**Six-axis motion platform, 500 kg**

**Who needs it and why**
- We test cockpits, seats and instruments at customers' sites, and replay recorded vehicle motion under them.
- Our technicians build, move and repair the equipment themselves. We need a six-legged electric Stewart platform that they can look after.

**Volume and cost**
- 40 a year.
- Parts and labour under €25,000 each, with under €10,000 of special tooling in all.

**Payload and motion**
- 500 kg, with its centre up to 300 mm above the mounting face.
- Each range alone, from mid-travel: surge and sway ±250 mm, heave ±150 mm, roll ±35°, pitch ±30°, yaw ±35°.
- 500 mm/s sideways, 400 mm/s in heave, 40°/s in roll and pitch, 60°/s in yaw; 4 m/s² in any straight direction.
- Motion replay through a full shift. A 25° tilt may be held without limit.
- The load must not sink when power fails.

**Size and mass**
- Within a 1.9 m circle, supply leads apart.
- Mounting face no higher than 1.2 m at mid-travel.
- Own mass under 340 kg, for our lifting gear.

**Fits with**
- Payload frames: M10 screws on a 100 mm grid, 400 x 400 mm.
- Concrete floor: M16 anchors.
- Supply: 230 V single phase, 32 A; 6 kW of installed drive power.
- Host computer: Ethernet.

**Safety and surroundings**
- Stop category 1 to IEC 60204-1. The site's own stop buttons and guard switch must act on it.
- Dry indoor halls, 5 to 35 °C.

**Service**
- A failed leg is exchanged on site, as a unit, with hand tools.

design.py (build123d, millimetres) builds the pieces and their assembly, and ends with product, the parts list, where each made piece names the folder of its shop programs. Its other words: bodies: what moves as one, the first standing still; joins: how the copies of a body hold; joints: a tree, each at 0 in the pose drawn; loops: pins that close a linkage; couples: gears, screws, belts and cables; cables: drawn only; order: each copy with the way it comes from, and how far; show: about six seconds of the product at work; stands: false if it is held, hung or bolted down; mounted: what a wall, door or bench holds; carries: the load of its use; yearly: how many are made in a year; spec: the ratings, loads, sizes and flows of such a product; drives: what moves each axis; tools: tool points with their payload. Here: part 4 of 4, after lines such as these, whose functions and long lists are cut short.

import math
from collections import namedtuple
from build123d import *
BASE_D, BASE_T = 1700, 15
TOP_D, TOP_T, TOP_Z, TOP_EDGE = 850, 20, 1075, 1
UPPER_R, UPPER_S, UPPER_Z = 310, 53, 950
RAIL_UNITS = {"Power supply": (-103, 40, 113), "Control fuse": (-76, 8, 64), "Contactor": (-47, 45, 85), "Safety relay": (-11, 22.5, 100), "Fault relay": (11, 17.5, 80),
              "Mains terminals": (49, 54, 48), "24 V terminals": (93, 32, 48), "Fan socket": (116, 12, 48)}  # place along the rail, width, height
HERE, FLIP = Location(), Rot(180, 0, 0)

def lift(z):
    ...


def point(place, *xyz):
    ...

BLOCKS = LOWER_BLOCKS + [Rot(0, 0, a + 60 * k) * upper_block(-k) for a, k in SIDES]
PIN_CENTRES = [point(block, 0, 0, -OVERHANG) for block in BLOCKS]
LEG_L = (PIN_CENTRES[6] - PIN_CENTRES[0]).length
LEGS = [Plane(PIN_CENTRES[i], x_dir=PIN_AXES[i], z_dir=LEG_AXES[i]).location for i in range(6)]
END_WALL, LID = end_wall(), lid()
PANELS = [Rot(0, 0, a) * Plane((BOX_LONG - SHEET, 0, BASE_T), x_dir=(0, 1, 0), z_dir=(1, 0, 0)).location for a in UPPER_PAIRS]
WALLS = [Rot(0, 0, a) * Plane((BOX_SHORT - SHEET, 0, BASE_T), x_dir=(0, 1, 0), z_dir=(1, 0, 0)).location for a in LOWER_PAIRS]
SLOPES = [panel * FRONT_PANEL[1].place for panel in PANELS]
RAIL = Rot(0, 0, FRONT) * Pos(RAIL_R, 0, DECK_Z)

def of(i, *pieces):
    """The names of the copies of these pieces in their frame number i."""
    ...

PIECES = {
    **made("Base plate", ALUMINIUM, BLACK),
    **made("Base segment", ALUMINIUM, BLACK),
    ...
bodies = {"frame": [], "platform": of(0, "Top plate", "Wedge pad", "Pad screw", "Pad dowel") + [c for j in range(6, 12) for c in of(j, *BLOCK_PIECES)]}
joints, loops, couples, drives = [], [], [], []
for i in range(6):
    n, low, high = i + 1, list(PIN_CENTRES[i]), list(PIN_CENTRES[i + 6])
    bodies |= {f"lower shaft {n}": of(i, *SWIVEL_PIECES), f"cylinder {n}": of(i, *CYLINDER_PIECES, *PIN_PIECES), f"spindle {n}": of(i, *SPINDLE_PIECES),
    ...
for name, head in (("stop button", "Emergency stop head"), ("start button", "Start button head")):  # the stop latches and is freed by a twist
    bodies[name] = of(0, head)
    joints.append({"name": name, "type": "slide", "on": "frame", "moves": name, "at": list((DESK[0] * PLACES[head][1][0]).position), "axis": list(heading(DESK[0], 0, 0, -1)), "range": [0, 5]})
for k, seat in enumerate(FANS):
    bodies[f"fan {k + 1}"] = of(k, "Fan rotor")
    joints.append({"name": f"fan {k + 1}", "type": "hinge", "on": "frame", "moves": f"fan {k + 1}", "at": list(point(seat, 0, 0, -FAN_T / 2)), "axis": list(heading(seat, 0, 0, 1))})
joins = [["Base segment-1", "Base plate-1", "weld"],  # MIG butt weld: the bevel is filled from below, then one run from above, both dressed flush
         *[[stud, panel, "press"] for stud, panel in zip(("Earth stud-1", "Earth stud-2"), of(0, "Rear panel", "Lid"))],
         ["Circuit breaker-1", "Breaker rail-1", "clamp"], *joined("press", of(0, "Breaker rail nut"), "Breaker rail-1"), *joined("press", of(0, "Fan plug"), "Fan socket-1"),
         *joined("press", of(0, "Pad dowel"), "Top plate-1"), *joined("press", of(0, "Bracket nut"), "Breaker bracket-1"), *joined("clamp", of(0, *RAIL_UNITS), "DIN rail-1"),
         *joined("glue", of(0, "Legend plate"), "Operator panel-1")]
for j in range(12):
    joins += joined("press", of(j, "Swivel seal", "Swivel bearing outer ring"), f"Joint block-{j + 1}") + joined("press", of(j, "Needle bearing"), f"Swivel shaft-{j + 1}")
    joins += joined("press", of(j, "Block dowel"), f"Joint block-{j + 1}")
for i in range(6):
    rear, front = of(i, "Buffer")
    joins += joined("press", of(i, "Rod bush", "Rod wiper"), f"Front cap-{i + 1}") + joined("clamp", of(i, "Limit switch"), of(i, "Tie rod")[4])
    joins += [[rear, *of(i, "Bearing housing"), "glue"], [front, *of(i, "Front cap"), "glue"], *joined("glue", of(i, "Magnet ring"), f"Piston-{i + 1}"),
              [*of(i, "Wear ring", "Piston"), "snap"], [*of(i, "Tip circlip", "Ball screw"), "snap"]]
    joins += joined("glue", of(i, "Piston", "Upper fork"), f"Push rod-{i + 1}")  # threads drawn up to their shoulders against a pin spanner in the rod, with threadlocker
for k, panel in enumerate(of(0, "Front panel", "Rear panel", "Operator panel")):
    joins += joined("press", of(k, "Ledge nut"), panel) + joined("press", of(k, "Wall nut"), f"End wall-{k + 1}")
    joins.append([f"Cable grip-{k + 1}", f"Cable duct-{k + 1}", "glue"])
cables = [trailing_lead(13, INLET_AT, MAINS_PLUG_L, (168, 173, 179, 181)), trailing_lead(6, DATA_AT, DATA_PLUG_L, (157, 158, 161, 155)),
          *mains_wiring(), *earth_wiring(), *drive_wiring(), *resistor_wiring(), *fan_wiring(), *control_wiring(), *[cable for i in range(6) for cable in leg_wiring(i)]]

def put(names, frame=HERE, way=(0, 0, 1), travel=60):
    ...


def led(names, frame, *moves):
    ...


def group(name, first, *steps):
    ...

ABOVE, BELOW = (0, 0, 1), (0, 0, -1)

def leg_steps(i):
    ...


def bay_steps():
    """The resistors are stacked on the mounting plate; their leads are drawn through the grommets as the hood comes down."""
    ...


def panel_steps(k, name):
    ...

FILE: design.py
order = [
    {"put": of(0, "Base plate")}, *[put(of(0, name)) for name in ("Base segment", "Blanking screw", "Base lug", "Earth screw")],
    *[put(of(0, name)) for name in ("Plate standoff", "Mounting plate", "Plate screw", "DIN rail", "Rail screw")],
    *[put(of(0, name), RAIL, (0, 1, 0), 280) for name in RAIL_UNITS], *bay_steps(),
    put(of(0, "Servo drive", "Mains filter", "Earth bar")), put(of(0, "Mounting screw"), travel=200),
    *[put(of(0, name), travel=200) for name in ("Board standoff", "Controller board", "Board screw")],
    *[step for k in range(3) for step in (
        group(f"wall {k + 1}", of(k, "End wall"), *[put([nut], WALLS[k] * tab.place, BELOW, 10) for nut, tab in zip(of(k, "Wall nut"), END_WALL[2:])], put(of(k, "Grommet"), WALLS[k])),
        put([f"@wall {k + 1}"], travel=200))],
    put(of(0, "Wall washer")), put(of(0, "Wall screw"), travel=200), put(of(0, "Cable grip")), put(of(0, "Cable duct"), travel=80), put(of(0, "Duct screw")),
    group("breaker", of(0, "Breaker rail"), put(of(0, "Breaker rail nut"), SLOPES[2]), put(of(0, "Circuit breaker"), SLOPES[2], (1, 0, 0), 90)),
    group("bracket", of(0, "Breaker bracket"), put(of(0, "Bracket nut"), SLOPES[2], BELOW), put(["@breaker"], SLOPES[2]), put(of(0, "Breaker rail screw"), SLOPES[2], BELOW)),
    # the front panel goes on last, when all terminals on the rail are tight; its own two leads hang in loops that let it lie beside the box
    *[step for k, name in ((2, "Operator panel"), (1, "Rear panel"), (0, "Front panel")) for step in panel_steps(k, name)],
    *[led([plug], RAIL, (0, 0, 130), (-100, 0, 0), (0, 0, 100)) for plug in of(0, "Fan plug")],
    group("lid", of(0, "Lid"), put(of(1, "Earth stud")), put(of(1, "Stud lug"), HERE, BELOW), put(of(1, "Stud nut"), HERE, BELOW)),
    put(["@lid"], travel=200), put(of(0, "Thumb screw")),
    *[step for i in range(6) for step in (*leg_steps(i), put([f"@leg {i + 1}"], travel=100), put(of(i, "Block dowel")), put(of(i, "Block screw")))],
    group("platform", of(0, "Top plate"), put(of(0, "Wedge pad"), HERE, BELOW), put(of(0, "Pad screw")), put(of(0, "Pad dowel"))),
    put(["@platform"], travel=100),
    *[put(of(j, name), BLOCKS[j], (0, 1, 0), 150) for j in range(6, 12) for name in ("Block dowel", "Block screw")],
    *[led([plug], LEGS[i], (0, -50, 0), (0, 0, 350)) for i in range(6) for plug in of(i, "Encoder plug", "Power plug")],
    *[led([plug], LEGS[i], (0, 0, -10), (0, -100, 0)) for i in range(6) for plug in of(i, "Limit plug")],
    put(of(0, "Mains plug", "Data plug"), SLOPES[2]), put(of(0, "Remote stop plug"), PANELS[1]),
]


def pose(seconds, x=0, y=0, z=0, roll=0, pitch=0, yaw=0):
    moved = Pos(x, y, z + UPPER_Z) * Rot(roll, pitch, yaw) * lift(-UPPER_Z)
    return {"move": {f"leg {i + 1}.slide": round((point(moved, *PIN_CENTRES[i + 6]) - PIN_CENTRES[i]).length - LEG_L, 1) for i in range(6)}, "seconds": seconds}


product = {
    "name": "Six-axis Stewart motion platform, 500 kg",
    "yearly": 40,
    "pieces": PIECES,
    "bodies": bodies,
    "joins": joins,
    "joints": joints,
    "loops": loops,
    "couples": couples,
    "drives": drives,
    "tools": [{"on": "Top plate-1", "at": [0, 0, TOP_Z], "payload_kg": 500}],
    "carries": [{"on": ["Top plate-1"], "newtons": 4905}],
    "cables": cables,
    "order": order,
    "show": [pose(0.6, z=170), pose(0.9, z=-170), pose(1, x=300), pose(1, y=300), pose(1.1, roll=40), pose(1.1, pitch=35), pose(1, yaw=43), pose(0.8)],
    "stands": False,
    "mounted": ["Base plate-1"],  # by six M16 floor anchors of the site
    "spec": {"size": [BASE_D, BASE_D, TOP_Z], "grams": 302000, "volts": 230, "watts": 6000},
}
